**Background**

Builders of cleanroom ceilings need a fan for their filter units. It draws room air through a pre-filter and presses it into a shallow plenum over a HEPA filter. It runs day and night, upstream of the filter. Many units share one mains circuit.

**Goals**
- At least 1,600 m³/h at 300 Pa static pressure, spread to all sides of the plenum.
- At most 400 W and 1.8 A from 230 V, 50/60 Hz.
- Speed set, and faults reported, over RS-485.
- Five years of non-stop running without service.
- Balance grade G6.3 to ISO 21940-11, still held after the wheel has been taken off and refitted on site.
- Factory cost of at most 70 euros at 20,000 a year.

**Constraints**
- Seen along its axis, the whole fan must fit inside a 400 mm circle. Overall height is at most 210 mm.
- Mass is at most 6 kg, as one person lifts it overhead.
- It bolts to the customer's motor plate, which has a 150 mm opening and four holes on a 160 mm circle, for M5 screws in some units and M6 in others.
- The customer's inlet ring, 235 mm outside, enters the wheel without touching it.
- The cables end in a three-pole mains plug of 6.35 mm pitch and a four-pole, single-row control plug of 4.2 mm pitch. Both plug in from the plate's far side, with all covers on.
- The axis is vertical, with the inlet up or down.
- Air is at -10 to +35 °C, with dust and occasional condensation. Surfaces are wiped with isopropanol.
- Electrical safety follows IEC 60335-1.

We are a fan and motor maker with a press shop, machining, coil winding, painting, electronics assembly and balancing. Regular suppliers offer castings, forgings, plastic and rubber mouldings, extrusions, springs, magnets, cut sheet and film, bearings and circuit boards.

## Design

**What the air asks for**

1,600 m³/h is 0.44 m³/s. At 300 Pa that is 133 W of air power, a third of the permitted input. I aim higher, at 1,800 m³/h and 350 Pa, or 175 W, from 350 W of input. With some 50 W lost in motor and electronics, about 300 W reaches the wheel.

**A free wheel, without a scroll**

A scroll is much wider than its wheel. Inside 400 mm it leaves room for a wheel of about 240 mm, with a mouth of about 150 x 150 mm. Air would leave there at 20 m/s, carrying 235 Pa of dynamic pressure in one jet, and the plenum would waste most of it. A backward-curved wheel without a scroll blows to all sides, so I take that.

A 355 mm wheel at 1,900 rpm has a tip speed of 35 m/s. A 315 mm wheel at the same tip speed moves (315/355)² as much air, about 1,420 m³/h, which is too little. A 400 mm wheel leaves no room for balance weights.

The eye is 240 mm, which leaves 2.5 mm round the inlet ring. The outlet is about 100 mm wide. Six blades, each one circular arc, meet the tangent at 25 degrees at their outer ends.

**The motor goes inside the wheel**

The motor is 111.5 mm long from mounting face to hub. Behind a 151 mm wheel it would make the fan over 260 mm high before any electronics. I therefore use an outer rotor, put it inside the wheel and bolt the wheel straight to it. From inlet lip to the cover's ribs the fan is 187 mm high.

The torque is 300 W / 199 rad/s = 1.5 Nm. Over a stator 84 mm in diameter and 40 mm long, that is a shear of 3.4 kPa in the air gap, which is modest. Ferrite magnets can supply it, so the cost target rules out rare-earth ones. Eight magnets, 7.15 mm thick, stand 0.8 mm from the twelve-tooth stator. The steel cup behind them is 4 mm thick and carries their flux.

**A light wheel of pressed sheet**

Back plate, shroud and blades are 1.5 mm aluminium 5052-H32 and weigh about 1.1 kg. The same wheel in steel would add 2 kg and break the mass limit.

At the blade's outer end the centrifugal load across the sheet is about 0.025 N/mm². Taken as a simple strip 100 mm long, the blade sees 83 MPa. In 1 mm sheet it would see 125 MPa, more than the 115 MPa I allow. The roots of the tabs, where the load gathers, still have to be worked out.

Welding would soften the sheet and pull the wheel out of true. Instead each blade has three tabs at the back and three in front, staked over in pierced slots.

**Taking the wheel off without losing its balance**

The back plate's shaved 110 mm bore sits on a spigot turned on the cup, with 0.04 mm of play. Six M4 screws hold it. One stands 4 degrees off its pitch, so the wheel goes back in one position only.

G6.3 allows the 2.75 kg rotor 6.3 / 199 x 2,750 = 87 g mm. If the wheel shifts through all its play, it adds 0.04 mm x 1,080 g = 43 g mm. The balancing machine must therefore leave no more than 43 g mm, and 11 g mm less for every 0.01 mm that tolerances add to the play. Spring clips of 1 g and 0.25 g on the two rims correct it in two planes.

**Bearings for either way up**

Two shielded 6001 bearings sit 53 mm apart, and the wheel's centre of mass lies between them. Both seats are turned in one chucking. A spring of 17 N/mm, compressed by 5.5 mm, preloads both with about 95 N. The rotor weighs 27 N, so it cannot unload them with the inlet up. With the inlet down, a circlip carries it. The tight seats take up some play, so the bearings are bought with C3 clearance.

**One casting for flange, tube and heat sink**

The housing is die-cast aluminium A380. Its 175 mm flange has both sets of four threads on the 160 mm circle, so one fan fits all the plates. At 20,000 a year a die pays, and it gives the floor its fins at no extra work.

The stator is pressed onto the tube and located by a key. The press fit ends 8 mm short of the lower bearing, which it would otherwise pinch. A ring under the floor reaches nearly 6 mm into the rotor's mouth as a barrier to dust. With the inlet down, condensate leaves through four holes in the cup's floor. With the inlet up, the ring alone would hold water 19 mm deep, and the winding ends 12.5 mm from the floor. Eight 4 mm holes therefore drain the ring, one for each space between the webs that brace the tube. They are drilled from outside between the fins and cut 0.3 mm into the floor, so that no pool stays behind.

**Electronics that share a circuit**

A plain rectifier with a capacitor has a power factor near 0.6 and would draw 350 / (230 x 0.6) = 2.5 A. A boost stage draws nearly a sine, so the current is about 1.5 A.

The power module, rectifier, boost transistor and boost diode lose about 11.5 W together. They lie under the board on 0.5 mm silicone pads, against milled lands in the floor. Their screws are reached through 7 mm holes in the board. I expect up to 70 °C under the cover. Capacitors rated for 5,000 h at 105 °C, doubling every 10 K, then last about 56,000 h.

**Keeping water and fingers out**

The cover is flame-retardant glass-filled nylon. Its O-ring is squeezed radially by 24%, so the cover may bow between its four screws without opening the seal. Foam gaskets close the gaps round the sockets. The wells there are 4.5 mm deep and would fill when they face up, so a channel 8 mm wide, level with the well's floor, empties each through the cover's side. A rubber feed-through seals the five pins from the winding, and a snap-in cap shuts the bearing tube.

**How the pieces are made**

- Back plate, shroud and cup are drawn, then pierced. This asks for bends of generous radius.
- Blades are blanked and rolled to one radius.
- Stator sheets are stamped and interlocked. The slot insulation is moulded over them, and the coils are needle-wound, which needs a free lane in every slot.
- The hub is zinc, die-cast round the shaft and through holes in the cup. One shot joins all three.
- Cover and cap are injection-moulded with draft. Pads, gaskets, film and labels are cut on steel-rule dies.

Bearings, circlip, O-ring, screws, washers, sockets, thermal cut-out and power parts are bought.

**Order of assembly**

1. Stick the insulating liner to the housing's floor, press on the wound stator, and push the feed-through over the pins.
2. Fit the bearings, insert the rotor with its spring, and add circlip and dust cap.
3. Lay in the pads, screw down the power parts and the board, solder the pins, and connect earth.
4. Fit gaskets, cover and labels.
5. Stake the wheel, screw it to the rotor, and balance the running fan.

**Check against the brief**

- Air: 1,800 m³/h at 350 Pa is an estimate, to be tested.
- Input: 350 W and about 1.5 A by design, to be tested.
- RS-485 control and fault reports: the socket has the lines, but the board's circuit isn't in the model yet. It has to be drawn and tested.
- Five years, or 43,800 h: the capacitors' 56,000 h rests on my 70 °C. Above 73 °C they fall short, so the heat under the cover has to be measured. Bearing grease is to be tested.
- Balance: to be tested on each fan. Refitting isn't shown to hold G6.3, as 43 + 43 = 86 of 87 g mm leaves nothing for tolerances. Those of bore and spigot must be set, and the machine's limit lowered to suit.
- Cost: not costed. Parts and work must be priced against the 70 euros before release. Ferrite magnets, staked joints and the single casting serve it.
- Circle of 400 mm: met, about 359 mm over the clips.
- Height: met, 187 mm against 210 mm.
- Mass: met, 4.8 kg as drawn and 5.4 kg as rated, under the 6 kg limit.
- Motor plate: met. The cover is 148 mm across, for a 150 mm opening, and both thread sets are there.
- Inlet ring: met, with 2.5 mm all round if the installer centres it.
- Plugs: met. Both sockets, of 6.35 and 4.2 mm pitch, face out through the cover.
- Either way up: met for the bearings, by preload and circlip.
- Temperature: rated for -20 to +40 °C, to be tested.
- Dust, condensation and wiping: all three to be tested. Wells and ring lie next to live parts, and both drain from floor level, so the 4.5 mm and 19 mm of water that they could hold fall to a film. The channels end 2.5 mm above the flange's face, and a thicker motor plate would keep some water in the wells, so I have to ask the customer how thick it is. The 0.3 mm slit round each socket also stays wet down to its gasket, whose tightness has to be tested. How much dust the ring's drains let in has to be tested.
- IEC 60335-1: to be tested.

There are three more weak spots, of which I accept only the last. In the middle of its curve the wheel asks for more than 1.5 Nm, and the controller lets the speed fall by up to a tenth. That could turn 1,800 m³/h at 350 Pa into 1,620 m³/h at 284 Pa, so the torque along the curve has to be worked out, and the motor's raised if 300 Pa is missed. Without power the wheel coasts, as it has no brake. The fan's instructions must therefore call for a guard on the customer's inlet ring to keep hands off the blades, as the fan has no still part there to carry one. The customer has yet to agree. Before release, the guard's loss of pressure has to be measured, and the run-down timed and stated for whoever opens the plenum. The wheel is balanced with its own rotor, so a failed fan is exchanged whole.

design.py (build123d, millimetres) builds the pieces and their assembly, and ends with product, the parts list, where each made piece names the folder of its shop programs. Its other words: bodies: what moves as one, the first standing still; joins: how the copies of a body hold; joints: a tree, each at 0 in the pose drawn; after: joints that move first; order: each copy with the way it comes from, and how far; show: about six seconds of the product at work; stands: false if it is held, hung or bolted down; mounted: what a wall, door or bench holds; part_of: the larger machine; in_place: wound, tied or threaded where it sits; yearly: how many are made in a year; spec: the ratings, loads, sizes and flows of such a product; harnesses: wires and cables with their ends, holds and runs, cut to length. Part 1 of 2:

FILE: design.py
"""Backward-curved centrifugal fan, 355 mm, on a 230 V EC outer-rotor motor, for a fan filter unit."""
from math import atan2, cos, degrees, radians, sin, tan

from build123d import *


# Wheel: heights from the inlet lip
WHEEL_R, SHEET, RIM_BEND, RIM_H = 177.5, 1.5, 3, 9
BACK_Z = 142  # the back plate's outer face
DISH_R, DISH_BEND = 99, 8
DISH_DEPTH, DISH_FLOOR_R = 18, 84
EYE_R, BELL_R, OUTLET_Z, SHROUD_SLOPE = 120, 30, 41, 8
BLADES, BLADE_T, BLADE_R, BLADE_OFFSET = 6, 1.5, 160, 74  # the arc's centre lies BLADE_OFFSET from the axis
BLADE_TAIL, BLADE_NOSE, NOSE_AT_SHROUD = 93, 146, 127  # degrees along the arc
BACK_TABS = (96, 118, 140)
FRONT_TABS = (98, 110, 122)  # the last holds the nose against its centrifugal force
TAB_L, SLOT_L, SLOT_W = 13, 13.4, 1.9
HEAD_L, HEAD_W, HEAD_H, HEAD_BOW = 17, 3.6, 1.1, 0.55  # a tab as staked
WHEEL_TURN = -26
CLIP_ANGLES, CLIP_L, CLIP_T, CLIP_BEND, CLIP_BACK = (140.5, 146), 16, 0.4, 2, 0.6
CLIP_LEG, CLIP_LEAN, CLIP_LIP, CLIP_FLARE = 1.1, 40, 0.5, 30
TRIM_ANGLE, TRIM_L, SHROUD_RIM_Z = 320, 4, 30  # a 0.25 g clip in the second balancing plane

# Housing: heights from the flange's face
FLANGE_Z, MOTOR_TURN = 160, 9
FLANGE_R, FLANGE_T, MOUNT_R = 87.5, 5, 80
MOUNT_SETS = ((5, 45, 6), (6, 60, 6.8))  # two sets of four, M5 and M6: thread, first angle, countersink
MARK_ANGLES, MARK_D, MARK_DEPTH = (0, 52.5, 91, 116, 142.5, 174, 209, 232.5, 271, 322.5), 8, 0.2  # ejector pads
POT_R, POT_WALL, FLOOR_Z, FLOOR_T, DRAFT = 70, 3.5, -16, 3, 3
UNDER_Z = FLOOR_Z - FLOOR_T
FINS, FIN_T, FIN_H, WEBS, WEB_H, LUG_H = 36, 3, 9, 8, 10.5, 9
MAZE_R, MAZE_H = 48.5, 19  # a ring that reaches 6 into the rotor's mouth, 1.2 clear of it
MAZE_DRAINS, MAZE_DRAIN_D, MAZE_DRAIN_SINK = (20, 70, 110, 160, 200, 250, 290, 340), 4, 0.3  # between the fins, one for each space between the webs
TUBE_R, TUBE_END, TUBE_BORE_R, STOCK = 18.7, -86, 12.6, 0.4
POST_R, POST_ANGLES, EARTH_R, EARTH_ANGLE = 63, (55, 125, 175, 273.5, 340), 64.5, 196
LEDGE_Z, TERMINAL_T = -5.5, 0.8  # the milled level of the cover's bosses and the earth boss
ORING_BORE, ORING_CORD, GLAND, GLAND_W, SEAL_LEAD = 144, 2.5, 1.9, 3.3, 1.2  # ISO 3601 radial seal
ORING_R = (ORING_BORE + ORING_CORD) / 2
SEAL_R = ORING_R + GLAND / 2

# Cover
COVER_R, COVER_WALL, EAVE_Z, CROWN_R, CROWN_Z, CROWN_STEP = 74, 2.5, 17.5, 50, 25.5, 2.5
SIDE_WALL, SHOULDER_Z, SPIGOT_Z = 3.3, LEDGE_Z + GLAND_W, LEDGE_Z + 0.3  # the wall enters the housing, and its spigot carries the O-ring
SCREW_R, SCREW_ANGLES, SEAT_Z, NOTCH_R = 67.5, (35, 145, 215, 325), 15.5, 5.7
BAY_Z, BAY_Y, BAY_W, BAY_LEAN = 7, -35.5, 23.5, 18  # the sunk sector round the sockets
RAMP_TOP, RAMP_FOOT = (30, 22), (51.5, 9)
RIB_W, RIB_PITCH, RIB_H, RIB_END = 5.2, 7.3, 1.2, -7
LABEL_SIZE, LABEL_Y, STICKER_D, STICKER_Y, FILM = (82, 14.4), 17.3, 20, -18.4, 0.25
MAINS_AT, MAINS_PITCH, MAINS_BODY, MAINS_WELL = Rot(Z=-13) * Pos(0, -60), 6.35, (20.5, 8), (29.5, 9.6)
SIGNAL_AT, SIGNAL_PITCH, SIGNAL_BODY, SIGNAL_WELL = Rot(Z=17) * Pos(0, -58.5), 4.2, (18, 5.6), (19.6, 11.6)
SOCKET_H, CATCH_H, SOCKET_PLAY, SOCKET_PIN, SOCKET_DRILL = 19, 3.5, 0.3, 1.2, 1.4
COLLAR_T, COLLAR_H, GASKET_W, GASKET_T, GASKET_GRIP = 2, 5.35, 3.2, 3, 0.5

# Motor: heights from the flange's face
SLOTS, STATOR_R, STATOR_BORE, STACK_TOP, STACK_L = 12, 42, 35, -43, 40
YOKE_R, SHOE_R, TOOTH_W, SLOT_GAP, STATOR_GRIP = 21.5, 38.5, 5, 3.8, 0.03
SEAT_END, RELIEF_D = -70, STATOR_BORE - 0.2  # the press fit stops short of the lower bearing, which it would pinch
STATOR_KEY_W, STATOR_KEY_R, KEY_PLAY = 3, 16.7, 0.05  # the keyway tapers, and steers the stack to 0.2 degrees as it is pressed home
END_T, CHEEK_T, CHEEK_H, COIL_INSET, NEEDLE_LANE = 1.5, 1.2, 8.5, 0.9, 1.8
COIL_EYE, CHEEK_TOP = (TOOTH_W + 2 * COIL_INSET, STACK_L + 2 * END_T), STACK_L / 2 + CHEEK_H
CUTOUT_D, CUTOUT_H, CUTOUT_R, CUTOUT_ANGLE, PIN_STEP = 9, 4.4, 31.5, 270, 15
PIN_ANGLES = [CUTOUT_ANGLE + (k - 0.5) * PIN_STEP for k in range(5)]  # two for the thermal cut-out, then the three phases
PIN_R, PIN_D, PIN_L, PIN_SUNK, PIN_GRIP = 40, 1.6, 34, 4.5, 0.02
PIN_POINT, PIN_DRILL, FEED_HOLE, FEED_SINK, FEED_W = 0.5, 2, 6, 7, 9
FEED_NECK, FEED_BEAD, FEED_BARB, FEED_BORE, FEED_LIP = 5.1, 6.6, 6.8, 2, 1.3
POLES, AIR_GAP, MAGNET_L, MAGNET_ARC, GLUE = 8, 0.8, 44, 42, 0.05
CUP_R, CUP_T, CUP_Z, CUP_FLANGE_R, CUP_CORNER, CUP_BEND = 50, 4, -102.5, 73, 8, 5
CENTRE_HOLE, PILOT_D, FACING = 110, 109.96, 0.3  # the wheel's shaved bore centres on a spigot turned on the cup
CUP_H = BACK_Z - DISH_DEPTH + CUP_T - FACING - FLANGE_Z - CUP_Z
CUP_HOLE, KEYS, KEY_R, KEY_D, BOLTS, BOLT_R, BOLT_D, BOLT_HOLE = 19, 4, 18, 5, 6, 66, 4, 4.5
BOLT_INDEX = 4  # degrees that one screw stands off its pitch, so that the wheel only goes on as it was balanced
DRAINS, DRAIN_R, DRAIN_D = 4, 38, 4
HUB_R, HUB_T, HUB_BOSS_R, HUB_BOSS_H = 23, 2.5, 9.5, 9
SHAFT_D, BEARING_D, BEARING_W, RACE_D, BALL_D, UPPER_SEAT = 12, 28, 8, 17.1, 4.8, -33  # ISO 15 size 6001, shielded
CIRCLIP_T, CIRCLIP_GROOVE, CIRCLIP_SLOT = 1, 11.5, 1.1  # DIN 471 groove
SHAFT_Z, CIRCLIP_Z = CUP_Z - HUB_BOSS_H, UPPER_SEAT + BEARING_W
SHAFT_L, HUB_L = CIRCLIP_Z + 3.5 - SHAFT_Z, HUB_BOSS_H + CUP_T + HUB_T
SPRING_WIRE, SPRING_D, SPRING_COILS, SPRING_FREE = 1.8, 16.4, 2, 15.5  # 17 N/mm; 95 N as fitted, three times the rotor's weight
SPRING_L = TUBE_END - SHAFT_Z - HUB_L
SEAT_D = BEARING_D - 0.02  # N7, as the unbalance runs round the outer rings
LEAD_D, LEAD_L = BEARING_D + 0.4, 0.8  # a 15 degree lead-in to each seat; the bore above the upper one is relieved to LEAD_D
JOURNAL_D = SHAFT_D - 0.02  # f5, 0.008 loose in the tightest bore, so that the spring slides the inner rings
SHAFT_GROOVES = [(7, 3, 10.5), (CIRCLIP_Z + CIRCLIP_T - CIRCLIP_SLOT - SHAFT_Z, CIRCLIP_SLOT, CIRCLIP_GROOVE)]  # from, width, root
CAP_R, CAP_T = 16, 1.2
BEAD_Z, BEAD_W, BEAD_H = FLOOR_Z - 1.5, 2.2, 0.6  # the groove that the dust cap snaps into

# Electronics
BOARD_R, BOARD_T, BOARD_Z = 68, 1.6, -9
BOARD_TOP = BOARD_Z + BOARD_T
MODULE_X, MODULE_Y, MODULE_SIZE, MODULE_H, MODULE_SPAN, ACCESS_D = 31.8, 8, (22, 44.4), 5.4, 39.3, 7
GATE_ROW, POWER_ROW = 11.8, -13.4  # SDIP-25L: the rows of leads, from the line of the screws
GATE_LEADS = [(GATE_ROW, y) for y in (-20.75, -18.4, -14.8, -12.45, -10.1, -6.5, -4.15, -0.55, 1.8, 4.15, 7.75, 10.1, 13.7, 16.05, 18.4, 20.75)]
POWER_LEADS = [(POWER_ROW, y) for y in (-20.5, -15.8, -11.1, -6.4, 0.1, 6.6, 11.3, 16, 20.7)]
BRIDGE_AT, BOOST_AT, BOOST_SPAN = Pos(-24, 0) * Rot(Z=270), Pos(-39.5, 30) * Rot(Z=90), 13  # at their screws
BRIDGE_BODY, TO220_BODY, TO220_TAB = (22, 18.5, 3.5), (10.2, 16, 4.5), 2.6
BRIDGE_LEADS, SWITCH_LEADS, DIODE_LEADS = [(5.08 * (k - 1.5), -17) for k in range(4)], [(-2.54, -16), (0, -20), (2.54, -16)], [(-2.54, -16), (2.54, -16)]
MODULE_AT, SWITCH_AT, DIODE_AT = Pos(MODULE_X, MODULE_Y), BOOST_AT * Pos(-BOOST_SPAN / 2, 0), BOOST_AT * Pos(BOOST_SPAN / 2, 0)
LEAD_HOLES = {"gates": (MODULE_AT, GATE_LEADS, 1.1), "power": (MODULE_AT, POWER_LEADS, 1.5), "bridge": (BRIDGE_AT, BRIDGE_LEADS, 1.5),
              "switch": (SWITCH_AT, SWITCH_LEADS, 1.2), "diode": (DIODE_AT, DIODE_LEADS, 1.2)}
MODULE_LAND = (MODULE_AT, (23, 50), [(0, -MODULE_SPAN / 2), (0, MODULE_SPAN / 2)])  # place, size of its pad, screws
BRIDGE_LAND = (BRIDGE_AT * Pos(0, -6), (24, 24), [(0, 6)])
BOOST_LAND = (BOOST_AT * Pos(0, -6), (25, 22), [(-BOOST_SPAN / 2, 6), (BOOST_SPAN / 2, 6)])
LANDS, PAD_T, STAND_OFF = (MODULE_LAND, BRIDGE_LAND, BOOST_LAND), 0.5, 0.5
LAND_Z = BOARD_Z - STAND_OFF - MODULE_H - PAD_T  # the power parts hang clear of the board on their bent leads
PAN_HEADS = {3: (5.6, 2.4, 2.8), 4: (8, 3.1, 3.9), 5: (9.5, 3.7, 4.5)}  # ISO 14583: head, height, recess
PITCH = {3: 0.5, 4: 0.7, 5: 0.8, 6: 1}
WASHER_M3, WASHER_M4, MODULE_WASHER = (7, 3.2, 0.5), (9, 4.3, 0.5), (5.6, 3.1, 1)  # spring washers DIN 137 and 7980, pressed flat
FLAT_WASHER = (6, 3.2, 0.5)  # ISO 7092, between lock washer and power part
SEAL_WASHER = (9, 5.1, 1)  # under the cover screws, whose holes lie inside the O-ring

UP = (Align.CENTER, Align.CENTER, Align.MIN)
DOWN = (Align.CENTER, Align.CENTER, Align.MAX)


def polar(r, angle):
    return r * cos(radians(angle)), r * sin(radians(angle))


MOUNT_TAPS = [([polar(MOUNT_R, first + 90 * k) for k in range(4)], thread, sink) for thread, first, sink in MOUNT_SETS]
COVER_SCREWS = [polar(SCREW_R, a) for a in SCREW_ANGLES]
POSTS = [polar(POST_R, a) for a in POST_ANGLES]
PINS = [polar(PIN_R, a) for a in PIN_ANGLES]
EARTH = polar(EARTH_R, EARTH_ANGLE)
EARTH_PAD = (-38, -49)
POWER_SCREWS = [tuple((at * Pos(*screw)).position)[:2] for at, _, screws in LANDS for screw in screws]
POWER_SEATS = [Pos(*at, LAND_Z + PAD_T + height) for at, height in zip(POWER_SCREWS, (MODULE_H, MODULE_H, BRIDGE_BODY[2], TO220_TAB, TO220_TAB))]
WHEEL_SCREWS = [polar(BOLT_R, 360 / BOLTS * k + BOLT_INDEX * (k == 0)) for k in range(BOLTS)]
KEY_HOLES = [polar(KEY_R, 360 / KEYS * k) for k in range(KEYS)]
DRAIN_HOLES = [polar(DRAIN_R, 360 / DRAINS * (k + 0.5)) for k in range(DRAINS)]
BLIND_TAPS = [(COVER_SCREWS, LEDGE_Z, 5, 9.5), ([EARTH], LEDGE_Z, 4, 8.5), (POSTS, BOARD_Z, 3, 5.5), (POWER_SCREWS, LAND_Z, 3, 7)]  # places, top, thread, depth


def drawn_shell(line, radii, thickness):
    """Sheet of revolution that lies to the right of a line of (r, z) corners."""
    with BuildPart() as shell:
        with BuildSketch(Plane.XZ):
            with BuildLine():
                FilletPolyline(line, radius=radii)
                offset(amount=thickness, side=Side.RIGHT)
            make_face()
        revolve()
    return shell.part


def turned(*corners):
    with BuildPart() as body:
        with BuildSketch(Plane.XZ):
            Polygon(*corners, align=None)
        revolve()
    return body.part


def ring(outer, inner, height, z=0):
    return turned((inner / 2, z), (outer / 2, z), (outer / 2, z + height), (inner / 2, z + height))


def tab_place(angle):
    """On the first blade's arc, x across the sheet and y along it."""
    return Pos(BLADE_OFFSET, 0) * Rot(Z=angle) * Pos(BLADE_R, 0)


def slot_places(tabs):
    return [Rot(Z=360 / BLADES * k) * tab_place(a) for k in range(BLADES) for a in tabs]


def shroud_z(r):
    return OUTLET_Z - (WHEEL_R - r) * tan(radians(SHROUD_SLOPE))


BACK_LINE = [(0, -DISH_DEPTH), (DISH_FLOOR_R, -DISH_DEPTH), (DISH_R, 0), (WHEEL_R - SHEET, 0), (WHEEL_R - SHEET, RIM_H)]
BACK_RADII = [DISH_BEND, DISH_BEND, RIM_BEND]
SHROUD_LINE = [(EYE_R, 0), (EYE_R, shroud_z(EYE_R)), (WHEEL_R, OUTLET_Z), (WHEEL_R, SHROUD_RIM_Z)]
SHROUD_RADII = [BELL_R, RIM_BEND + SHEET]
CUP_LINE = [(0, CUP_T), (CUP_R, CUP_T), (CUP_R, CUP_H), (CUP_FLANGE_R, CUP_H)]
CUP_RADII = [CUP_CORNER, CUP_BEND + CUP_T]


def make_back_plate():
    with BuildPart() as plate:
        add(drawn_shell(BACK_LINE, BACK_RADII, SHEET))
        with BuildSketch():
            Circle(CENTRE_HOLE / 2)
            with Locations(WHEEL_SCREWS):
                Circle(BOLT_HOLE / 2)
            with Locations(slot_places(BACK_TABS)):
                Rectangle(SLOT_W, SLOT_L)
        extrude(amount=2 * DISH_DEPTH, both=True, mode=Mode.SUBTRACT)
    return plate.part


def make_shroud():
    with BuildPart() as shroud:
        add(drawn_shell(SHROUD_LINE, SHROUD_RADII, SHEET))
        with Locations(slot_places(FRONT_TABS)):
            Box(SLOT_W, SLOT_L, OUTLET_Z, align=UP, mode=Mode.SUBTRACT)
    return shroud.part


def shroud_skin(thickness):
    return drawn_shell(SHROUD_LINE[:3], BELL_R, thickness)


def blade_face(proud=0):
    """The blade's convex face, with tabs that stand so far proud of back plate and shroud."""
    with BuildPart() as room:
        with BuildSketch(Plane.XZ):  # the air passage
            with BuildLine():
                FilletPolyline(SHROUD_LINE[:3], radius=BELL_R)
                Polyline(SHROUD_LINE[2], (WHEEL_R, BACK_Z - SHEET), (0, BACK_Z - SHEET), (0, 0), SHROUD_LINE[0])
            make_face()
        revolve()
        with Locations([Pos(Z=BACK_Z + proud) * tab_place(a) for a in BACK_TABS]):
            Box(2 * BLADE_T, TAB_L, 15, align=DOWN)
        with BuildPart():
            with Locations([tab_place(a) for a in FRONT_TABS]):
                Box(2 * BLADE_T, TAB_L, OUTLET_Z, align=UP)
            add(shroud_skin(SHEET + proud), mode=Mode.INTERSECT)
        with BuildSketch(Plane(tab_place(BLADE_NOSE) * Plane.YZ.location)):  # the raked leading edge
            rake = BLADE_R * sin(radians(BLADE_NOSE - NOSE_AT_SHROUD))
            Polygon((-rake, 0), (rake, 0), (rake, BACK_Z), (0, BACK_Z), align=None)
        extrude(amount=20, both=True, mode=Mode.SUBTRACT)
    arc = Edge.make_circle(BLADE_R + BLADE_T / 2, Plane((BLADE_OFFSET, 0, 0)), BLADE_TAIL, BLADE_NOSE)
    return (Face.extrude(arc, (0, 0, BACK_Z + RIM_H)) & room.part).face()


def tab_head():
    with BuildPart() as head:
        with BuildSketch():
            end = (HEAD_L - HEAD_W) / 2
            SlotArc(Edge.make_three_point_arc((-HEAD_BOW, -end), (HEAD_BOW, 0), (-HEAD_BOW, end)), HEAD_W)
        extrude(amount=HEAD_H, dir=(0, 0, 1))
        fillet(head.edges().group_by(Axis.Z)[-1], 0.8)
    return head.part


def make_blade():
    head = tab_head()
    with BuildPart() as blade:
        thicken(blade_face(0.2), amount=BLADE_T)
        with Locations([Pos(Z=BACK_Z) * tab_place(a) for a in BACK_TABS]):
            add(head)
            Box(SLOT_W, SLOT_L, SHEET, align=DOWN)  # staking swells the tab until it fills its slot
        with BuildPart():  # the front heads follow the shroud
            with BuildSketch():
                with Locations([tab_place(a) for a in FRONT_TABS]):
                    SlotOverall(HEAD_L, HEAD_W, rotation=90)
            extrude(amount=OUTLET_Z)
            add(shroud_skin(SHEET), mode=Mode.SUBTRACT)
            with Locations([tab_place(a) for a in FRONT_TABS]):
                Box(SLOT_W, SLOT_L, OUTLET_Z, align=UP)
            add(shroud_skin(SHEET + HEAD_H), mode=Mode.INTERSECT)
    return blade.part


def make_balance_clip(length=CLIP_L):
    """A hairpin, drawn free, whose legs pinch the rim and whose flared lips lead it in; the inside of its back lies at z = 0."""
    jaw = CLIP_BEND + CLIP_T
    back, waist = CLIP_BEND * tan(radians(90 + CLIP_LEAN) / 2), jaw * tan(radians(CLIP_LEAN + CLIP_FLARE) / 2)
    corner = Vector(CLIP_BACK / 2 + back, 0)
    knee = corner - Vector(polar(back + CLIP_LEG + waist, 90 - CLIP_LEAN))
    lip = knee + Vector(polar(waist + CLIP_LIP, CLIP_FLARE - 90))
    with BuildPart() as clip:
        with BuildSketch(Plane.XZ):
            with BuildLine():
                FilletPolyline(lip, knee, corner, *[(-p.X, p.Y) for p in (corner, knee, lip)], radius=[jaw, CLIP_BEND, CLIP_BEND, jaw])
                offset(amount=CLIP_T, side=Side.RIGHT)
            make_face()
        extrude(amount=length / 2, both=True)
    return clip.part


def make_trim_clip():
    return make_balance_clip(TRIM_L)


def make_rotor_cup():
    with BuildPart() as cup:
        add(drawn_shell(CUP_LINE, CUP_RADII, CUP_T))
        add(ring(2 * CUP_FLANGE_R + 2, PILOT_D, CUP_H - CUP_T + FACING), mode=Mode.SUBTRACT)
        Hole(CUP_HOLE / 2)
        with Locations(DRAIN_HOLES):
            Hole(DRAIN_D / 2)
        with Locations(KEY_HOLES):
            Hole(KEY_D / 2)
        with Locations(WHEEL_SCREWS):
            Hole(BOLT_D / 2)
    return cup.part


def make_shaft():  # knurled and grooved where the hub is cast round it
    with BuildPart() as shaft:
        Cylinder(JOURNAL_D / 2, SHAFT_L, align=UP)
        chamfer(shaft.edges().sort_by(Axis.Z)[-1], 0.5)
        with Locations((0, 0, SHAFT_L)):  # centre hole
            Cone(0, 2 * tan(radians(30)), 2, align=DOWN, mode=Mode.SUBTRACT)
        for z, width, root in SHAFT_GROOVES:
            add(ring(SHAFT_D + 1, root, width, z), mode=Mode.SUBTRACT)
    return shaft.part


def make_hub():
    with BuildPart() as hub:
        for z, radius, height in ((HUB_BOSS_H, HUB_R, -HUB_T), (HUB_BOSS_H + CUP_T, HUB_R, HUB_T), (HUB_BOSS_H, HUB_BOSS_R, -HUB_BOSS_H)):
            with BuildSketch(Plane.XY.offset(z)):
                Circle(radius)
            extrude(amount=height, taper=1.5)
        fillet([e for e in hub.edges().filter_by(GeomType.CIRCLE) if e.radius < HUB_BOSS_R and e.arc_center.Z > 1], 1)
        with BuildSketch(Plane.XY.offset(HUB_BOSS_H)):  # the metal that runs through the cup and keys it
            Circle(CUP_HOLE / 2)
            with Locations(KEY_HOLES):
                Circle(KEY_D / 2)
        extrude(amount=CUP_T)
        add(make_shaft(), mode=Mode.SUBTRACT)
    return hub.part


def make_preload_spring():  # drawn as the tube that its coils fill
    return ring(SPRING_D, SPRING_D - 2 * SPRING_WIRE, SPRING_L)


def make_magnet():
    with BuildPart() as magnet:
        with BuildSketch(Plane.XZ):
            with Locations((STATOR_R + AIR_GAP, 0)):
                Rectangle(CUP_R - GLUE - STATOR_R - AIR_GAP, MAGNET_L, align=(Align.MIN, Align.CENTER))
        revolve(revolution_arc=MAGNET_ARC)
    return magnet.part


def stator_slots(inset=0):
    with BuildSketch() as slots:
        RegularPolygon(SHOE_R - inset, SLOTS, major_radius=False, rotation=180 / SLOTS)
        RegularPolygon(YOKE_R + inset, SLOTS, major_radius=False, rotation=180 / SLOTS, mode=Mode.SUBTRACT)
        with PolarLocations(STATOR_R / 2, SLOTS):
            Rectangle(STATOR_R, TOOTH_W + 2 * inset, mode=Mode.SUBTRACT)
    return slots.sketch


def slot_mouths(inset=0):
    with BuildSketch() as mouths:
        with PolarLocations(SHOE_R, SLOTS, 180 / SLOTS):
            Rectangle(10, SLOT_GAP - 2 * inset)
    return mouths.sketch


def make_stator_stack():
    # 80 laminations, drawn as one solid
    with BuildPart() as stack:
        with BuildSketch():
            Circle(STATOR_R)
            Circle(STATOR_BORE / 2, mode=Mode.SUBTRACT)
            with Locations((STATOR_KEY_R + 1, 0)):  # key
                Rectangle(2, STATOR_KEY_W)
            add(stator_slots(), mode=Mode.SUBTRACT)
            add(slot_mouths(), mode=Mode.SUBTRACT)
        extrude(amount=STACK_L / 2, both=True)
    return stack.part


def make_slot_insulator():
    """Moulded over the stack without a seam. It lines the slots and their mouths, so that bare iron is 3 from the nearest turn."""
    slope = tan(radians(0.5))
    with BuildPart() as skin:
        add(turned((YOKE_R - 2.2, 0), (STATOR_R - 0.1, 0), (STATOR_R - 0.3, COIL_EYE[1] / 2), (YOKE_R - 2, COIL_EYE[1] / 2)))
        with BuildSketch(Plane.XY.offset(STACK_L / 2)):  # cheeks at both ends of each coil
            with PolarLocations(SHOE_R - COIL_INSET + CHEEK_T / 2 + 0.3, SLOTS):
                Rectangle(CHEEK_T, 16)
            with PolarLocations(YOKE_R + COIL_INSET - CHEEK_T / 2 - 0.3, SLOTS):
                Rectangle(CHEEK_T, 8)
        extrude(amount=CHEEK_H, taper=0.5)
        for opening in (stator_slots, slot_mouths):
            extrude(Pos(Z=CHEEK_TOP) * opening(COIL_INSET - slope * CHEEK_TOP), amount=-CHEEK_TOP, taper=0.5, mode=Mode.SUBTRACT)
        mirror(about=Plane.XY)
        with Locations([(*at, CHEEK_TOP) for at in PINS]):
            Cone(1.95, 1.85, CHEEK_H, align=DOWN)
            Hole((PIN_D - PIN_GRIP) / 2, PIN_SUNK)
        add(make_stator_stack(), mode=Mode.SUBTRACT)
    return skin.part


def coil_build(x):
    """How thick a coil is, so far along its tooth: it leaves the winding needle its lane."""
    return x * tan(radians(180 / SLOTS)) - COIL_EYE[0] / 2 - NEEDLE_LANE / 2 / cos(radians(180 / SLOTS))


def wire_wrap():
    return ring(PIN_D + 1.2, PIN_D + 0.04, 3, CHEEK_TOP)


def make_winding():  # twelve tooth coils in star, their crossovers and three tails
    # enamelled wire, drawn as the room that it fills
    with BuildPart() as coil:
        for x in (YOKE_R + COIL_INSET, SHOE_R - COIL_INSET):
            with BuildSketch(Plane.YZ.offset(x)):
                RectangleRounded(COIL_EYE[0] + 2 * coil_build(x), COIL_EYE[1] + 2 * coil_build(x), coil_build(x))
        loft()
        Box(2 * STATOR_R, *COIL_EYE, mode=Mode.SUBTRACT)
    with BuildPart() as tail:
        with BuildLine(Plane.XZ):
            FilletPolyline((PIN_R - 5, CHEEK_TOP - 4), (PIN_R - 5, CHEEK_TOP + 1.5), (PIN_R - 1, CHEEK_TOP + 1.5), radius=1.5)
        with BuildSketch(Plane((PIN_R - 5, 0, CHEEK_TOP - 4))):
            Circle(0.5)
        sweep()
        add(Pos(PIN_R, 0) * wire_wrap())
    with BuildPart() as winding:
        with PolarLocations(0, SLOTS):
            add(coil.part)
        add(ring(2 * YOKE_R + 9, 2 * YOKE_R + 4, 3, COIL_EYE[1] / 2 + 1))
        with Locations([Rot(Z=a) for a in PIN_ANGLES[2:]]):
            add(tail.part)
    return winding.part


def make_thermal_cutout():  # a bimetal switch in an insulating cap, on a coil's head, with its two leads
    with BuildPart() as cutout:
        with Locations(Pos(CUTOUT_R, 0, COIL_EYE[1] / 2 + coil_build(CUTOUT_R)) * Rot(Y=-180 / SLOTS)):
            Cylinder(CUTOUT_D / 2, CUTOUT_H, align=UP)
        for side in (-1, 1):
            pin = Pos(*polar(PIN_R, side * PIN_STEP / 2)) * Rot(Z=side * 32)
            add(pin * wire_wrap())
            with Locations(pin * Pos(-1, 0, CHEEK_TOP + 1.5) * Rot(Y=-100)):
                Cylinder(0.5, 7, align=UP)
    return cutout.part


def make_phase_pin():  # its foot is knurled, and bites into the insulator
    with BuildPart() as pin:
        Cylinder(PIN_D / 2, PIN_L, align=UP)
        chamfer(pin.edges().filter_by(GeomType.CIRCLE), PIN_POINT)
    return pin.part


def make_feed_through():
    """Five barbed plugs, pushed down over the pins. Bead and lip are squeezed 17%, and the rubber fills 85% of the hole."""
    neck, bore, middle, under = FEED_NECK / 2, FEED_BORE / 2, -FILM - FLOOR_T / 2 - 0.2, -FILM - FLOOR_T
    plug = turned((bore, 0), (neck, 0), (neck, middle + 0.8), (FEED_BEAD / 2, middle + 0.2), (FEED_BEAD / 2, middle - 0.2), (neck, middle - 0.8),
                  (neck, under), (FEED_BARB / 2, under), (FEED_BARB / 2, under - 0.3), (neck - 0.3, under - 3), (bore + 0.7, under - 3), (bore, under - 1),
                  (bore, middle - 0.8), (FEED_LIP / 2, middle - 0.2), (FEED_LIP / 2, middle + 0.2), (bore, middle + 0.8))
    with BuildPart() as seal:
        with BuildSketch():
            SlotArc(Edge.make_three_point_arc(*PINS[::2]), FEED_W)
            with Locations(PINS):
                Circle(bore, mode=Mode.SUBTRACT)
        extrude(amount=2, dir=(0, 0, 1))
        with Locations(PINS):
            add(plug)
    return seal.part


def land_outlines(grow):
    with BuildSketch() as lands:
        for at, size, _ in LANDS:
            with Locations(at):
                RectangleRounded(size[0] + 2 * grow, size[1] + 2 * grow, 2)
    return lands.sketch


def housing_casting():
    """The housing as it leaves the die."""
    seat, foot, outer = BEARING_D / 2 - STOCK, STATOR_BORE / 2 + STOCK, POT_R + POT_WALL
    upper, lower = UPPER_SEAT + STOCK, TUBE_END + BEARING_W - STOCK
    with BuildPart() as casting:
        with BuildSketch(Plane.XZ) as section:
            Polygon((FLANGE_R + STOCK, 0), (SEAL_R - STOCK, 0), (SEAL_R - STOCK - 0.4, LEDGE_Z + STOCK), (POT_R - 0.2, LEDGE_Z + STOCK),
                    (POT_R - 0.8, FLOOR_Z), (seat, FLOOR_Z), (seat - 0.4, upper), (TUBE_BORE_R, upper),
                    (TUBE_BORE_R - 0.6, (upper + lower) / 2), (TUBE_BORE_R, lower), (seat - 0.3, lower), (seat, TUBE_END - STOCK),
                    (foot - 0.1, TUBE_END - STOCK), (foot + 0.4, STACK_TOP - STOCK), (TUBE_R, STACK_TOP - STOCK), (TUBE_R + 0.4, UNDER_Z),
                    (MAZE_R - 1.6, UNDER_Z), (MAZE_R - 0.9, UNDER_Z - MAZE_H), (MAZE_R + 0.9, UNDER_Z - MAZE_H), (MAZE_R + 1.6, UNDER_Z),
                    (outer - 0.8, UNDER_Z), (outer - 0.3, LEDGE_Z - FLOOR_T), (SEAL_R + 3, LEDGE_Z - FLOOR_T), (SEAL_R + 3.2, -FLANGE_T),
                    (FLANGE_R + STOCK - 0.2, -FLANGE_T), align=None)
            fillet([v for v in section.vertices() if TUBE_R < v.X < MOUNT_R and round(v.Y, 1) in (UNDER_Z, FLOOR_Z, LEDGE_Z - FLOOR_T, -FLANGE_T)], 1.5)
        revolve()
        with BuildSketch(Plane((STATOR_KEY_R - 0.1, 0, STACK_TOP + 0.5))):  # keyway for the stack
            Rectangle(3, STATOR_KEY_W + 2 * KEY_PLAY, align=(Align.MIN, Align.CENTER))
        extrude(amount=TUBE_END - STACK_TOP - 1, taper=-0.7, mode=Mode.SUBTRACT)
        with BuildSketch(Plane.XY.offset(UNDER_Z)):  # cooling fins
            with PolarLocations((MAZE_R + POT_R) / 2, FINS, 180 / FINS):
                Rectangle(POT_R - MAZE_R, FIN_T)
        extrude(amount=-FIN_H, taper=DRAFT)
        with BuildSketch(Plane.XY.offset(UNDER_Z)):  # webs that brace the tube
            with PolarLocations((TUBE_R + MAZE_R) / 2 - 1, WEBS):
                Rectangle(MAZE_R - TUBE_R + 2, FIN_T)
        extrude(amount=-WEB_H, taper=DRAFT)
        with BuildSketch(Plane.XY.offset(UNDER_Z)):  # bosses that keep the power parts' screw holes blind
            with Locations([Pos(x, y) * Rot(Z=degrees(atan2(y, x))) for x, y in POWER_SCREWS]):
                SlotOverall(12, 7)
        extrude(amount=1 - FIN_H, taper=DRAFT)
        with Locations([(*at, -FLANGE_T) for places, _, _ in MOUNT_TAPS for at in places]):
            Cone(5.7, 6, LUG_H - FLANGE_T, align=DOWN)
        with BuildSketch(Plane.XY.offset(FLOOR_Z)):  # lands under the power parts
            add(land_outlines(0.5))
        extrude(amount=LAND_Z + STOCK - FLOOR_Z, taper=DRAFT)
        with BuildPart():  # screw bosses, run into the wall
            for places, top, thread, _ in BLIND_TAPS[:3]:
                with Locations([(*at, FLOOR_Z) for at in places]):
                    Cone(thread + 0.3 + (top - FLOOR_Z) * tan(radians(DRAFT)), thread + 0.3, top + STOCK - FLOOR_Z, align=UP)
            Cylinder(POT_R + 1, -FLOOR_Z, align=DOWN, mode=Mode.INTERSECT)
        with BuildSketch(Plane.XY.offset(FLOOR_Z)):  # web that ties the earth boss to the wall
            with PolarLocations(POT_R - 1, 1, EARTH_ANGLE):
                Rectangle(5.5, 6)
        extrude(amount=LEDGE_Z + STOCK - FLOOR_Z, taper=DRAFT)
        with Locations([polar(MOUNT_R, a) for a in MARK_ANGLES]):
            Hole(MARK_D / 2, MARK_DEPTH)
        for places, top, thread, depth in BLIND_TAPS + [(places, 0, thread, LUG_H) for places, thread, _ in MOUNT_TAPS]:  # cored leads for the tap drills
            with Locations([(*at, top + STOCK) for at in places]):
                if thread > 3:
                    Cone(0.27 * thread, 0.37 * thread, depth - 1.5, align=DOWN, mode=Mode.SUBTRACT)
    return casting.part


def make_housing():
    with BuildPart() as housing:
        add(housing_casting())
        add(turned((0, TUBE_END - 1), (TUBE_R + 1, TUBE_END - 1), (TUBE_R + 1, STACK_TOP), ((STATOR_BORE + STATOR_GRIP) / 2, STACK_TOP),
                   ((STATOR_BORE + STATOR_GRIP) / 2, SEAT_END), (RELIEF_D / 2, SEAT_END - 1), (RELIEF_D / 2, TUBE_END + 1.5),
                   (STATOR_BORE / 2 - 0.5, TUBE_END), (0, TUBE_END)), mode=Mode.SUBTRACT)  # the seat is knurled next to its shoulder
        add(ring(2 * FLANGE_R + 2, 2 * FLANGE_R, FLANGE_T, -FLANGE_T), mode=Mode.SUBTRACT)
        add(ring(LEAD_D + 2 * BEAD_H, 0, BEAD_W, BEAD_Z - BEAD_W), mode=Mode.SUBTRACT)
        add(ring(SEAT_D, 0, BEARING_W, TUBE_END), mode=Mode.SUBTRACT)
        with Locations((0, 0, TUBE_END)):
            Cone(LEAD_D / 2, SEAT_D / 2, LEAD_L, align=UP, mode=Mode.SUBTRACT)
        add(turned((0, UPPER_SEAT), (SEAT_D / 2, UPPER_SEAT), (SEAT_D / 2, CIRCLIP_Z), (LEAD_D / 2, CIRCLIP_Z + LEAD_L), (LEAD_D / 2, FLOOR_Z), (0, FLOOR_Z)), mode=Mode.SUBTRACT)
        add(turned((0, LEDGE_Z), (SEAL_R, LEDGE_Z), (SEAL_R, -SEAL_LEAD), (SEAL_R + SEAL_LEAD * tan(radians(30)), 0), (0, 0)), mode=Mode.SUBTRACT)
        extrude(Pos(Z=LAND_Z) * land_outlines(1), amount=1, mode=Mode.SUBTRACT)
        with Locations([(*at, BOARD_Z) for at in POSTS]):  # faced with the lands, by one cutter
            Cylinder(4, 1, align=UP, mode=Mode.SUBTRACT)
        for places, thread, sink in MOUNT_TAPS:
            with Locations(places):
                CounterSinkHole(thread / 2, sink / 2, counter_sink_angle=90)
        with Locations([Rot(Z=a) * Pos(MAZE_R - 4, 0, UNDER_Z + MAZE_DRAIN_SINK - MAZE_DRAIN_D / 2) * Rot(Y=90) for a in MAZE_DRAINS]):  # drilled from outside, just into the floor
            Cylinder(MAZE_DRAIN_D / 2, POT_R + POT_WALL - MAZE_R + 5, align=UP, mode=Mode.SUBTRACT)
        with Locations([(*at, FLOOR_Z) for at in PINS]):
            CounterSinkHole(FEED_HOLE / 2, FEED_SINK / 2, counter_sink_angle=90)
        for places, top, thread, depth in BLIND_TAPS:
            with Locations([(*at, top) for at in places]):
                Cylinder(thread / 2, depth, align=DOWN, mode=Mode.SUBTRACT)
                Cylinder((thread - PITCH[thread]) / 2, depth + 2 * PITCH[thread], align=DOWN, mode=Mode.SUBTRACT)
    return housing.part


def mains_outline(grow=0):
    with BuildSketch() as outline:
        Rectangle(MAINS_BODY[0] + 2 * grow, MAINS_BODY[1] + 2 * grow)
        Rectangle(25 + 2 * grow, 3 + 2 * grow)  # latch ears
    return outline.sketch


def signal_outline(grow=0):
    with BuildSketch() as outline:
        Rectangle(SIGNAL_BODY[0] + 2 * grow, SIGNAL_BODY[1] + 2 * grow)
        with Locations((0, -SIGNAL_BODY[1] / 2), (1.5 * SIGNAL_PITCH, 0.6 - SIGNAL_BODY[1] / 2)):  # latch and key
            Rectangle(3 + 2 * grow, 2.8 + 2 * grow)
    return outline.sketch


SOCKETS = ((MAINS_AT, mains_outline), (SIGNAL_AT, signal_outline))


def side_r(inset):
    return COVER_R - SIDE_WALL * inset / COVER_WALL


def cover_form(inset):
    """The cover as a solid, every face moved in by inset."""
    with BuildPart() as bay:
        with BuildSketch(Plane.XY.offset(CROWN_Z + 1)) as plan:
            with Locations((0, BAY_Y)):
                Trapezoid(BAY_W + 2 * COVER_R, COVER_R, 45, align=(Align.CENTER, Align.MAX))
            fillet(plan.vertices(), 2)
            offset(amount=inset + (CROWN_Z + 1 - BAY_Z) * tan(radians(BAY_LEAN)))
        extrude(amount=BAY_Z - inset - CROWN_Z - 1, taper=BAY_LEAN)
        (top_r, top_z), (foot_r, foot_z) = RAMP_TOP, RAMP_FOOT
        add(turned((0, 0), (foot_r + 1 - inset / 2, 0), (foot_r - inset / 2, foot_z - inset), (top_r - inset / 2, top_z - inset), (0, top_z - inset)), mode=Mode.SUBTRACT)
    with BuildPart() as form:
        with BuildSketch(Plane.XZ) as section:
            Polygon((0, SHOULDER_Z), (side_r(inset), SHOULDER_Z), (side_r(inset) - 0.5, EAVE_Z - inset), (CROWN_R + 0.7 - inset / 2, CROWN_Z - CROWN_STEP - inset),
                    (CROWN_R - 0.7 - inset / 2, CROWN_Z - inset), (0, CROWN_Z - inset), align=None)
            fillet([v for v in section.vertices() if v.X > 0 and round(v.Y + inset, 1) in (EAVE_Z, CROWN_Z)], 0.8)
        revolve()
        add(bay.part, mode=Mode.SUBTRACT)
        with BuildSketch(Plane.XY.offset(CROWN_Z)):  # notches for the screw heads
            with Locations([Rot(Z=a) * Pos(SCREW_R + 5, 0) for a in SCREW_ANGLES]):
                SlotCenterToCenter(10, 2 * (NOTCH_R + inset))
        extrude(amount=SEAT_Z - inset - CROWN_Z, taper=2, mode=Mode.SUBTRACT)
        with BuildSketch(Plane.XY.offset(BAY_Z)):  # wells for the plugs' latches
            with Locations(MAINS_AT):
                Rectangle(*MAINS_WELL)
            with Locations(SIGNAL_AT * Pos(0, -2.2)):
                Rectangle(*SIGNAL_WELL)
            with Locations(MAINS_AT, SIGNAL_AT):  # channels that drain the wells through the cover's side; one also clears the control plug's latch
                Rectangle(8, 20, align=(Align.CENTER, Align.MAX))
            offset(amount=inset, kind=Kind.INTERSECTION)
        extrude(amount=COVER_WALL - inset - BAY_Z, taper=1, mode=Mode.SUBTRACT)
    return form.part


def ribbed_form(inset):
    form = cover_form(inset)
    with BuildPart() as ribbed:
        with BuildSketch(Plane((RIB_END - COVER_R / 2, 0, EAVE_Z - 1 - inset))):
            with GridLocations(0, RIB_PITCH, 1, 3):
                SlotOverall(COVER_R - 0.8 * inset, RIB_W - 0.8 * inset)
            with Locations((COVER_R / 2 - RIB_END, 0)):
                Circle(side_r(inset) - 1, mode=Mode.INTERSECT)
        extrude(amount=CROWN_Z, taper=1)
        add(Pos(-RIB_H, 0, RIB_H) * form, mode=Mode.INTERSECT)
        add(form)
    return ribbed.part


def make_cover():
    with BuildPart() as cover:
        add(ribbed_form(0))
        add(ribbed_form(COVER_WALL), mode=Mode.SUBTRACT)
        add(turned((side_r(COVER_WALL), SHOULDER_Z), (side_r(COVER_WALL) + 0.1, SPIGOT_Z), (SEAL_R - GLAND - 0.02, SPIGOT_Z), (SEAL_R - GLAND + 0.02, SHOULDER_Z)))
        with Locations([(*at, LEDGE_Z) for at in COVER_SCREWS]):  # pillars take the screws' force to the housing
            Cone(4.5, 4.8, SEAT_Z - COVER_WALL - LEDGE_Z, align=UP)
            Cone(2.9, 2.7, SEAT_Z - LEDGE_Z, align=UP, mode=Mode.SUBTRACT)
        for at, outline in SOCKETS:  # collars reach down round the sockets to their gasket
            extrude(at * outline(SOCKET_PLAY + COLLAR_T), amount=-COLLAR_H, taper=1)
            mouth = Pos(Z=-COLLAR_H) * at * outline(SOCKET_PLAY + COLLAR_H * tan(radians(1)))
            extrude(mouth, amount=COLLAR_H + COVER_WALL, taper=1, mode=Mode.SUBTRACT)
    return cover.part


def socket_pins(count, pitch):
    return [Pos((k - (count - 1) / 2) * pitch, 0) for k in range(count)]


def make_mains_socket():  # face for a three-pole Universal MATE-N-LOK plug: earth, neutral, line; the ears' ramps are left off
    with BuildPart() as socket:
        Box(*MAINS_BODY, SOCKET_H, align=UP)
        extrude(Pos(Z=SOCKET_H) * mains_outline(), amount=-CATCH_H)
        with BuildSketch(Plane.XY.offset(SOCKET_H)):
            with Locations(socket_pins(3, MAINS_PITCH)):
                Circle(2.5)
            with Locations((-MAINS_PITCH, 1.25), (MAINS_PITCH, 1.25)):  # keying flats
                Rectangle(5, 2.5)
        extrude(amount=2 - SOCKET_H, mode=Mode.SUBTRACT)
        with Locations(socket_pins(3, MAINS_PITCH)):
            Cylinder(1.05, SOCKET_H - 3, align=UP)
            Cylinder(SOCKET_PIN / 2, 3.2, align=DOWN)
    return socket.part


def make_control_socket():  # face for a single-row four-pole Mini-Fit plug: RS-485 A and B between two grounds; the catch's ramp is left off
    with BuildPart() as socket:
        Box(*SIGNAL_BODY, SOCKET_H, align=UP)
        extrude(Pos(Z=SOCKET_H) * signal_outline(), amount=-CATCH_H)
        with BuildSketch(Plane.XY.offset(SOCKET_H)):
            with Locations(socket_pins(4, SIGNAL_PITCH)):
                Rectangle(3.6, 3.8)
        extrude(amount=4 - SOCKET_H, mode=Mode.SUBTRACT)
        with Locations(socket_pins(4, SIGNAL_PITCH)):
            Box(1.1, 1.1, SOCKET_H - 3, align=UP)
            Cylinder(SOCKET_PIN / 2, 3.2, align=DOWN)
    return socket.part


def board_outline():
    with BuildSketch() as outline:
        Circle(BOARD_R)
        with Locations(*COVER_SCREWS, EARTH):
            Circle(7.5, mode=Mode.SUBTRACT)
    return outline.sketch


def make_circuit_board():
    with BuildPart() as board:
        extrude(board_outline(), amount=BOARD_T)
        with Locations(POSTS):
            Hole(1.6)
        with Locations(POWER_SCREWS):
            Hole(ACCESS_D / 2)
        with Locations(PINS):
            Hole(PIN_DRILL / 2)
        with Locations(EARTH_PAD):
            Hole(0.8)
        for at, leads, drill in LEAD_HOLES.values():
            with Locations([at * Pos(*lead) for lead in leads]):
                Hole(drill / 2)
        with Locations(MAINS_AT * socket_pins(3, MAINS_PITCH) + SIGNAL_AT * socket_pins(4, SIGNAL_PITCH)):
            Hole(SOCKET_DRILL / 2)
    return board.part


def make_power_module():  # SDIP-25L, lying on its back with the leads up
    with BuildPart() as module:
        Box(*MODULE_SIZE, MODULE_H, align=UP)
        with Locations([(x, y, 3) for x, y in GATE_LEADS + POWER_LEADS]):
            Box(0.5, 0.7, MODULE_H + STAND_OFF, align=UP)
        for row, leads in ((GATE_ROW, GATE_LEADS), (POWER_ROW, POWER_LEADS)):
            with Locations([(row / 2, y, 3) for _, y in leads]):
                Box(abs(row), 0.7, 0.5, align=UP)
        with BuildSketch():  # open slots for the screws
            with GridLocations(0, MODULE_SPAN + 4, 1, 2):
                SlotCenterToCenter(4, 3.4, rotation=90)
        extrude(amount=MODULE_H, mode=Mode.SUBTRACT)
    return module.part


def flat_package(body, tab, hole_y, leads, lead_w):
    """A power part lying on its back with the leads bent up; the origin is under its screw hole, hole_y from its end."""
    width, length, height = body
    with BuildPart() as package:
        with Locations((0, hole_y - length / 2)):
            Box(*body, align=UP)
        with Locations((0, 0, tab)):
            Box(width, 2 * hole_y, height, align=UP, mode=Mode.SUBTRACT)
        Hole(1.6)
        for x, y in leads:
            with Locations((x, y - 0.25, height - 2)):
                Box(lead_w, -y - length / 2, 0.5, align=(Align.CENTER, Align.MIN, Align.MIN))
                Box(lead_w, 0.5, 11 - height, align=(Align.CENTER, Align.MIN, Align.MIN))
    return package.part


def make_rectifier():  # GBU
    return flat_package(BRIDGE_BODY, BRIDGE_BODY[2], 5, BRIDGE_LEADS, 1.1)


def make_boost_transistor():  # TO-220FP
    return flat_package(TO220_BODY, TO220_TAB, 3.3, SWITCH_LEADS, 0.8)


def make_boost_diode():  # TO-220FP with two leads
    return flat_package(TO220_BODY, TO220_TAB, 3.3, DIODE_LEADS, 0.8)


def make_thermal_pad(land):
    _, size, screws = land
    with BuildPart() as pad:
        with BuildSketch():
            RectangleRounded(*size, 2)
            with Locations(screws):
                Circle(1.7, mode=Mode.SUBTRACT)
        extrude(amount=PAD_T)
    return pad.part


def make_liner():
    with BuildPart() as liner:
        with BuildSketch():
            Circle(BOARD_R - 1)
            with Locations(*COVER_SCREWS, EARTH):
                Circle(7, mode=Mode.SUBTRACT)
            with Locations([Rot(Z=a) * Pos(POST_R + 3, 0) for a in POST_ANGLES]):
                SlotCenterToCenter(6, 9, mode=Mode.SUBTRACT)
            add(land_outlines(1), mode=Mode.SUBTRACT)
            with Locations(PINS):
                Circle(FEED_SINK / 2, mode=Mode.SUBTRACT)
            Circle(LEAD_D / 2 + 0.5, mode=Mode.SUBTRACT)
        extrude(amount=FILM)
    return liner.part


def make_dust_cap():
    plug, catch = LEAD_D / 2 + 0.15, BEAD_Z - FLOOR_Z - FILM
    tip = catch - BEAD_W + 0.2
    return turned((0, 0), (plug - CAP_T - 0.1, 0), (plug - CAP_T, tip), (plug - 0.4, tip), (LEAD_D / 2 + BEAD_H, catch - 0.3), (plug, catch),
                  (plug, 0), (CAP_R, 0), (CAP_R - 0.1, CAP_T), (0, CAP_T))


def make_gasket(at, outline, body):
    """Closed-cell foam, drawn free. It is stretched over the socket's catches and grips its body; the cover's collar squeezes it by a third."""
    with BuildPart() as gasket:
        with BuildSketch():
            add(at * outline(GASKET_W))
            with Locations(at):
                Rectangle(body[0] - 2 * GASKET_GRIP, body[1] - 2 * GASKET_GRIP, mode=Mode.SUBTRACT)
            with Locations(POSTS):
                Circle(WASHER_M3[0] / 2, mode=Mode.SUBTRACT)
        extrude(amount=GASKET_T)
    return gasket.part


def make_warning_label():
    with BuildPart() as label:
        with BuildSketch():
            RectangleRounded(*LABEL_SIZE, 2.5)
        extrude(amount=FILM)
    return label.part


def make_round_label():
    with BuildPart() as label:
        Cylinder(STICKER_D / 2, FILM, align=UP)
    return label.part


def make_screw(d, length):
    head, height, recess = PAN_HEADS[d]
    with BuildPart() as screw:
        Cylinder(head / 2, height, align=UP)
        fillet(screw.edges().sort_by(Axis.Z)[-1], height / 2)
        Cylinder(d / 2, length, align=DOWN)
        with BuildSketch(Plane.XY.offset(height)):  # six-lobe recess
            Circle(recess / 2)
            with PolarLocations(0.55 * recess, 6):
                Circle(0.19 * recess, mode=Mode.SUBTRACT)
        extrude(amount=-height / 2, mode=Mode.SUBTRACT)
    return screw.part


def make_washer(size):
    return ring(*size)


def ball_track():
    return Pos(Z=BEARING_W / 2) * Torus((SHAFT_D + BEARING_D) / 4, BALL_D / 2)


def make_bearing_outer_ring():  # drawn in one with the balls, cage and shields
    return ring(BEARING_D, RACE_D, BEARING_W) + ball_track()


def make_bearing_inner_ring():
    return ring(RACE_D, SHAFT_D, BEARING_W) - ball_track()


def make_o_ring():  # drawn free; it is squeezed by 24% between the cover's spigot and the housing's bore
    return Torus(ORING_R, ORING_CORD / 2)


def make_circlip():  # DIN 471 12 x 1
    with BuildPart() as clip:
        with BuildSketch():
            with Locations((0, 0.4)):
                Circle(7.2)
            with Locations((0, -6.5)):
                Rectangle(10, 6)
            Circle(9, mode=Mode.INTERSECT)
            Circle(CIRCLIP_GROOVE / 2, mode=Mode.SUBTRACT)
            with Locations((0, -6.5)):
                Rectangle(3.3, 8, mode=Mode.SUBTRACT)
                with GridLocations(6.7, 0, 2, 1):
                    Circle(0.85, mode=Mode.SUBTRACT)
        extrude(amount=CIRCLIP_T)
    return clip.part

WHEEL = Rot(Z=WHEEL_TURN)
MOTOR = Pos(Z=FLANGE_Z) * Rot(Z=MOTOR_TURN)
ROTOR = Pos(Z=FLANGE_Z) * WHEEL
STACK_Z, BOLT_Z = STACK_TOP - STACK_L / 2, BACK_Z - DISH_DEPTH - SHEET - WASHER_M4[2]

if __name__ == "__main__":
    blade, clip, magnet, pin = make_blade(), make_balance_clip(), make_magnet(), make_phase_pin()
    assembly = Compound(children=[
        MOTOR * make_housing(),  # Housing-1
        MOTOR * make_cover(),  # Cover-1
        *[MOTOR * Pos(*at, SEAT_Z) * make_washer(SEAL_WASHER) for at in COVER_SCREWS],  # Sealing washer
        *[MOTOR * Pos(*at, SEAT_Z + SEAL_WASHER[2]) * make_screw(5, 30) for at in COVER_SCREWS],  # Cover screw
        MOTOR * Pos(0, LABEL_Y, CROWN_Z) * make_warning_label(),  # Warning label-1
        MOTOR * Pos(0, STICKER_Y, CROWN_Z) * make_round_label(),  # Round label-1
        MOTOR * Pos(Z=LEDGE_Z + GLAND_W / 2) * make_o_ring(),  # O-ring-1
        MOTOR * Pos(Z=BOARD_Z) * make_circuit_board(),  # Circuit board-1
        *[MOTOR * Pos(*at, BOARD_TOP) * make_washer(WASHER_M3) for at in POSTS],  # Board washer
        *[MOTOR * Pos(*at, BOARD_TOP + WASHER_M3[2]) * make_screw(3, 6) for at in POSTS],  # Board screw
        MOTOR * Pos(Z=BOARD_TOP) * MAINS_AT * make_mains_socket(),  # Mains socket-1
        MOTOR * Pos(Z=BOARD_TOP) * SIGNAL_AT * make_control_socket(),  # Control socket-1
        MOTOR * Pos(Z=BOARD_TOP) * make_gasket(MAINS_AT, mains_outline, MAINS_BODY),  # Mains gasket-1
        MOTOR * Pos(Z=BOARD_TOP) * make_gasket(SIGNAL_AT, signal_outline, SIGNAL_BODY),  # Control gasket-1
        MOTOR * Pos(Z=LAND_Z + PAD_T) * MODULE_AT * make_power_module(),  # Power module-1
        MOTOR * Pos(Z=LAND_Z + PAD_T) * BRIDGE_AT * make_rectifier(),  # Rectifier-1
        MOTOR * Pos(Z=LAND_Z + PAD_T) * SWITCH_AT * make_boost_transistor(),  # Boost transistor-1
        MOTOR * Pos(Z=LAND_Z + PAD_T) * DIODE_AT * make_boost_diode(),  # Boost diode-1
        MOTOR * Pos(Z=LAND_Z) * MODULE_LAND[0] * make_thermal_pad(MODULE_LAND),  # Thermal pad-1
        MOTOR * Pos(Z=LAND_Z) * BRIDGE_LAND[0] * make_thermal_pad(BRIDGE_LAND),  # Rectifier thermal pad-1
        MOTOR * Pos(Z=LAND_Z) * BOOST_LAND[0] * make_thermal_pad(BOOST_LAND),  # Boost thermal pad-1
        *[MOTOR * seat * make_washer(FLAT_WASHER) for seat in POWER_SEATS],  # Flat washer
        *[MOTOR * seat * Pos(Z=FLAT_WASHER[2]) * make_washer(MODULE_WASHER) for seat in POWER_SEATS],  # Module washer
        *[MOTOR * seat * Pos(Z=FLAT_WASHER[2] + MODULE_WASHER[2]) * make_screw(3, 12) for seat in POWER_SEATS[:2]],  # Module screw
        *[MOTOR * seat * Pos(Z=FLAT_WASHER[2] + MODULE_WASHER[2]) * make_screw(3, 10) for seat in POWER_SEATS[2:]],  # Package screw
        MOTOR * Pos(*EARTH, LEDGE_Z + TERMINAL_T) * make_washer(WASHER_M4),  # Earth washer-1
        MOTOR * Pos(*EARTH, LEDGE_Z + TERMINAL_T + WASHER_M4[2]) * make_screw(4, 8),  # Earth screw-1
        MOTOR * Pos(Z=FLOOR_Z) * make_liner(),  # Liner-1
        MOTOR * Pos(Z=FLOOR_Z + FILM) * make_dust_cap(),  # Dust cap-1
        MOTOR * Pos(Z=FLOOR_Z + FILM) * make_feed_through(),  # Feed-through-1
        MOTOR * Pos(Z=STACK_Z) * make_stator_stack(),  # Stator stack-1
        MOTOR * Pos(Z=STACK_Z) * make_slot_insulator(),  # Slot insulator-1
        MOTOR * Pos(Z=STACK_Z) * make_winding(),  # Winding-1
        MOTOR * Pos(Z=STACK_Z) * Rot(Z=CUTOUT_ANGLE) * make_thermal_cutout(),  # Thermal cut-out-1
        *[MOTOR * Pos(*at, STACK_TOP + CHEEK_H - PIN_SUNK) * pin for at in PINS],  # Phase pin
        *[MOTOR * Pos(Z=z) * make_bearing_outer_ring() for z in (UPPER_SEAT, TUBE_END)],  # Bearing outer ring
        *[ROTOR * Pos(Z=z) * make_bearing_inner_ring() for z in (UPPER_SEAT, TUBE_END)],  # Bearing inner ring
        ROTOR * Pos(Z=SHAFT_Z) * make_shaft(),  # Shaft-1
        ROTOR * Pos(Z=SHAFT_Z) * make_hub(),  # Hub-1
        ROTOR * Pos(Z=CUP_Z) * make_rotor_cup(),  # Rotor cup-1
        *[ROTOR * Pos(Z=STACK_Z) * Rot(Z=360 / POLES * k) * magnet for k in range(POLES)],  # Magnet
        ROTOR * Pos(Z=TUBE_END - SPRING_L) * make_preload_spring(),  # Preload spring-1
        ROTOR * Pos(Z=CIRCLIP_Z) * make_circlip(),  # Circlip-1
        WHEEL * Pos(Z=BACK_Z) * make_back_plate(),  # Back plate-1
        *[WHEEL * Rot(Z=360 / BLADES * k) * blade for k in range(BLADES)],  # Blade
        WHEEL * make_shroud(),  # Shroud-1
        *[WHEEL * Pos(*at, BOLT_Z) * make_washer(WASHER_M4) for at in WHEEL_SCREWS],  # Wheel washer
        *[WHEEL * Pos(*at, BOLT_Z) * Rot(X=180) * make_screw(BOLT_D, 6) for at in WHEEL_SCREWS],  # Wheel screw
        *[Rot(Z=a) * Pos(WHEEL_R - SHEET / 2 - 0.1, 0, BACK_Z + RIM_H) * clip for a in CLIP_ANGLES],  # Balance clip
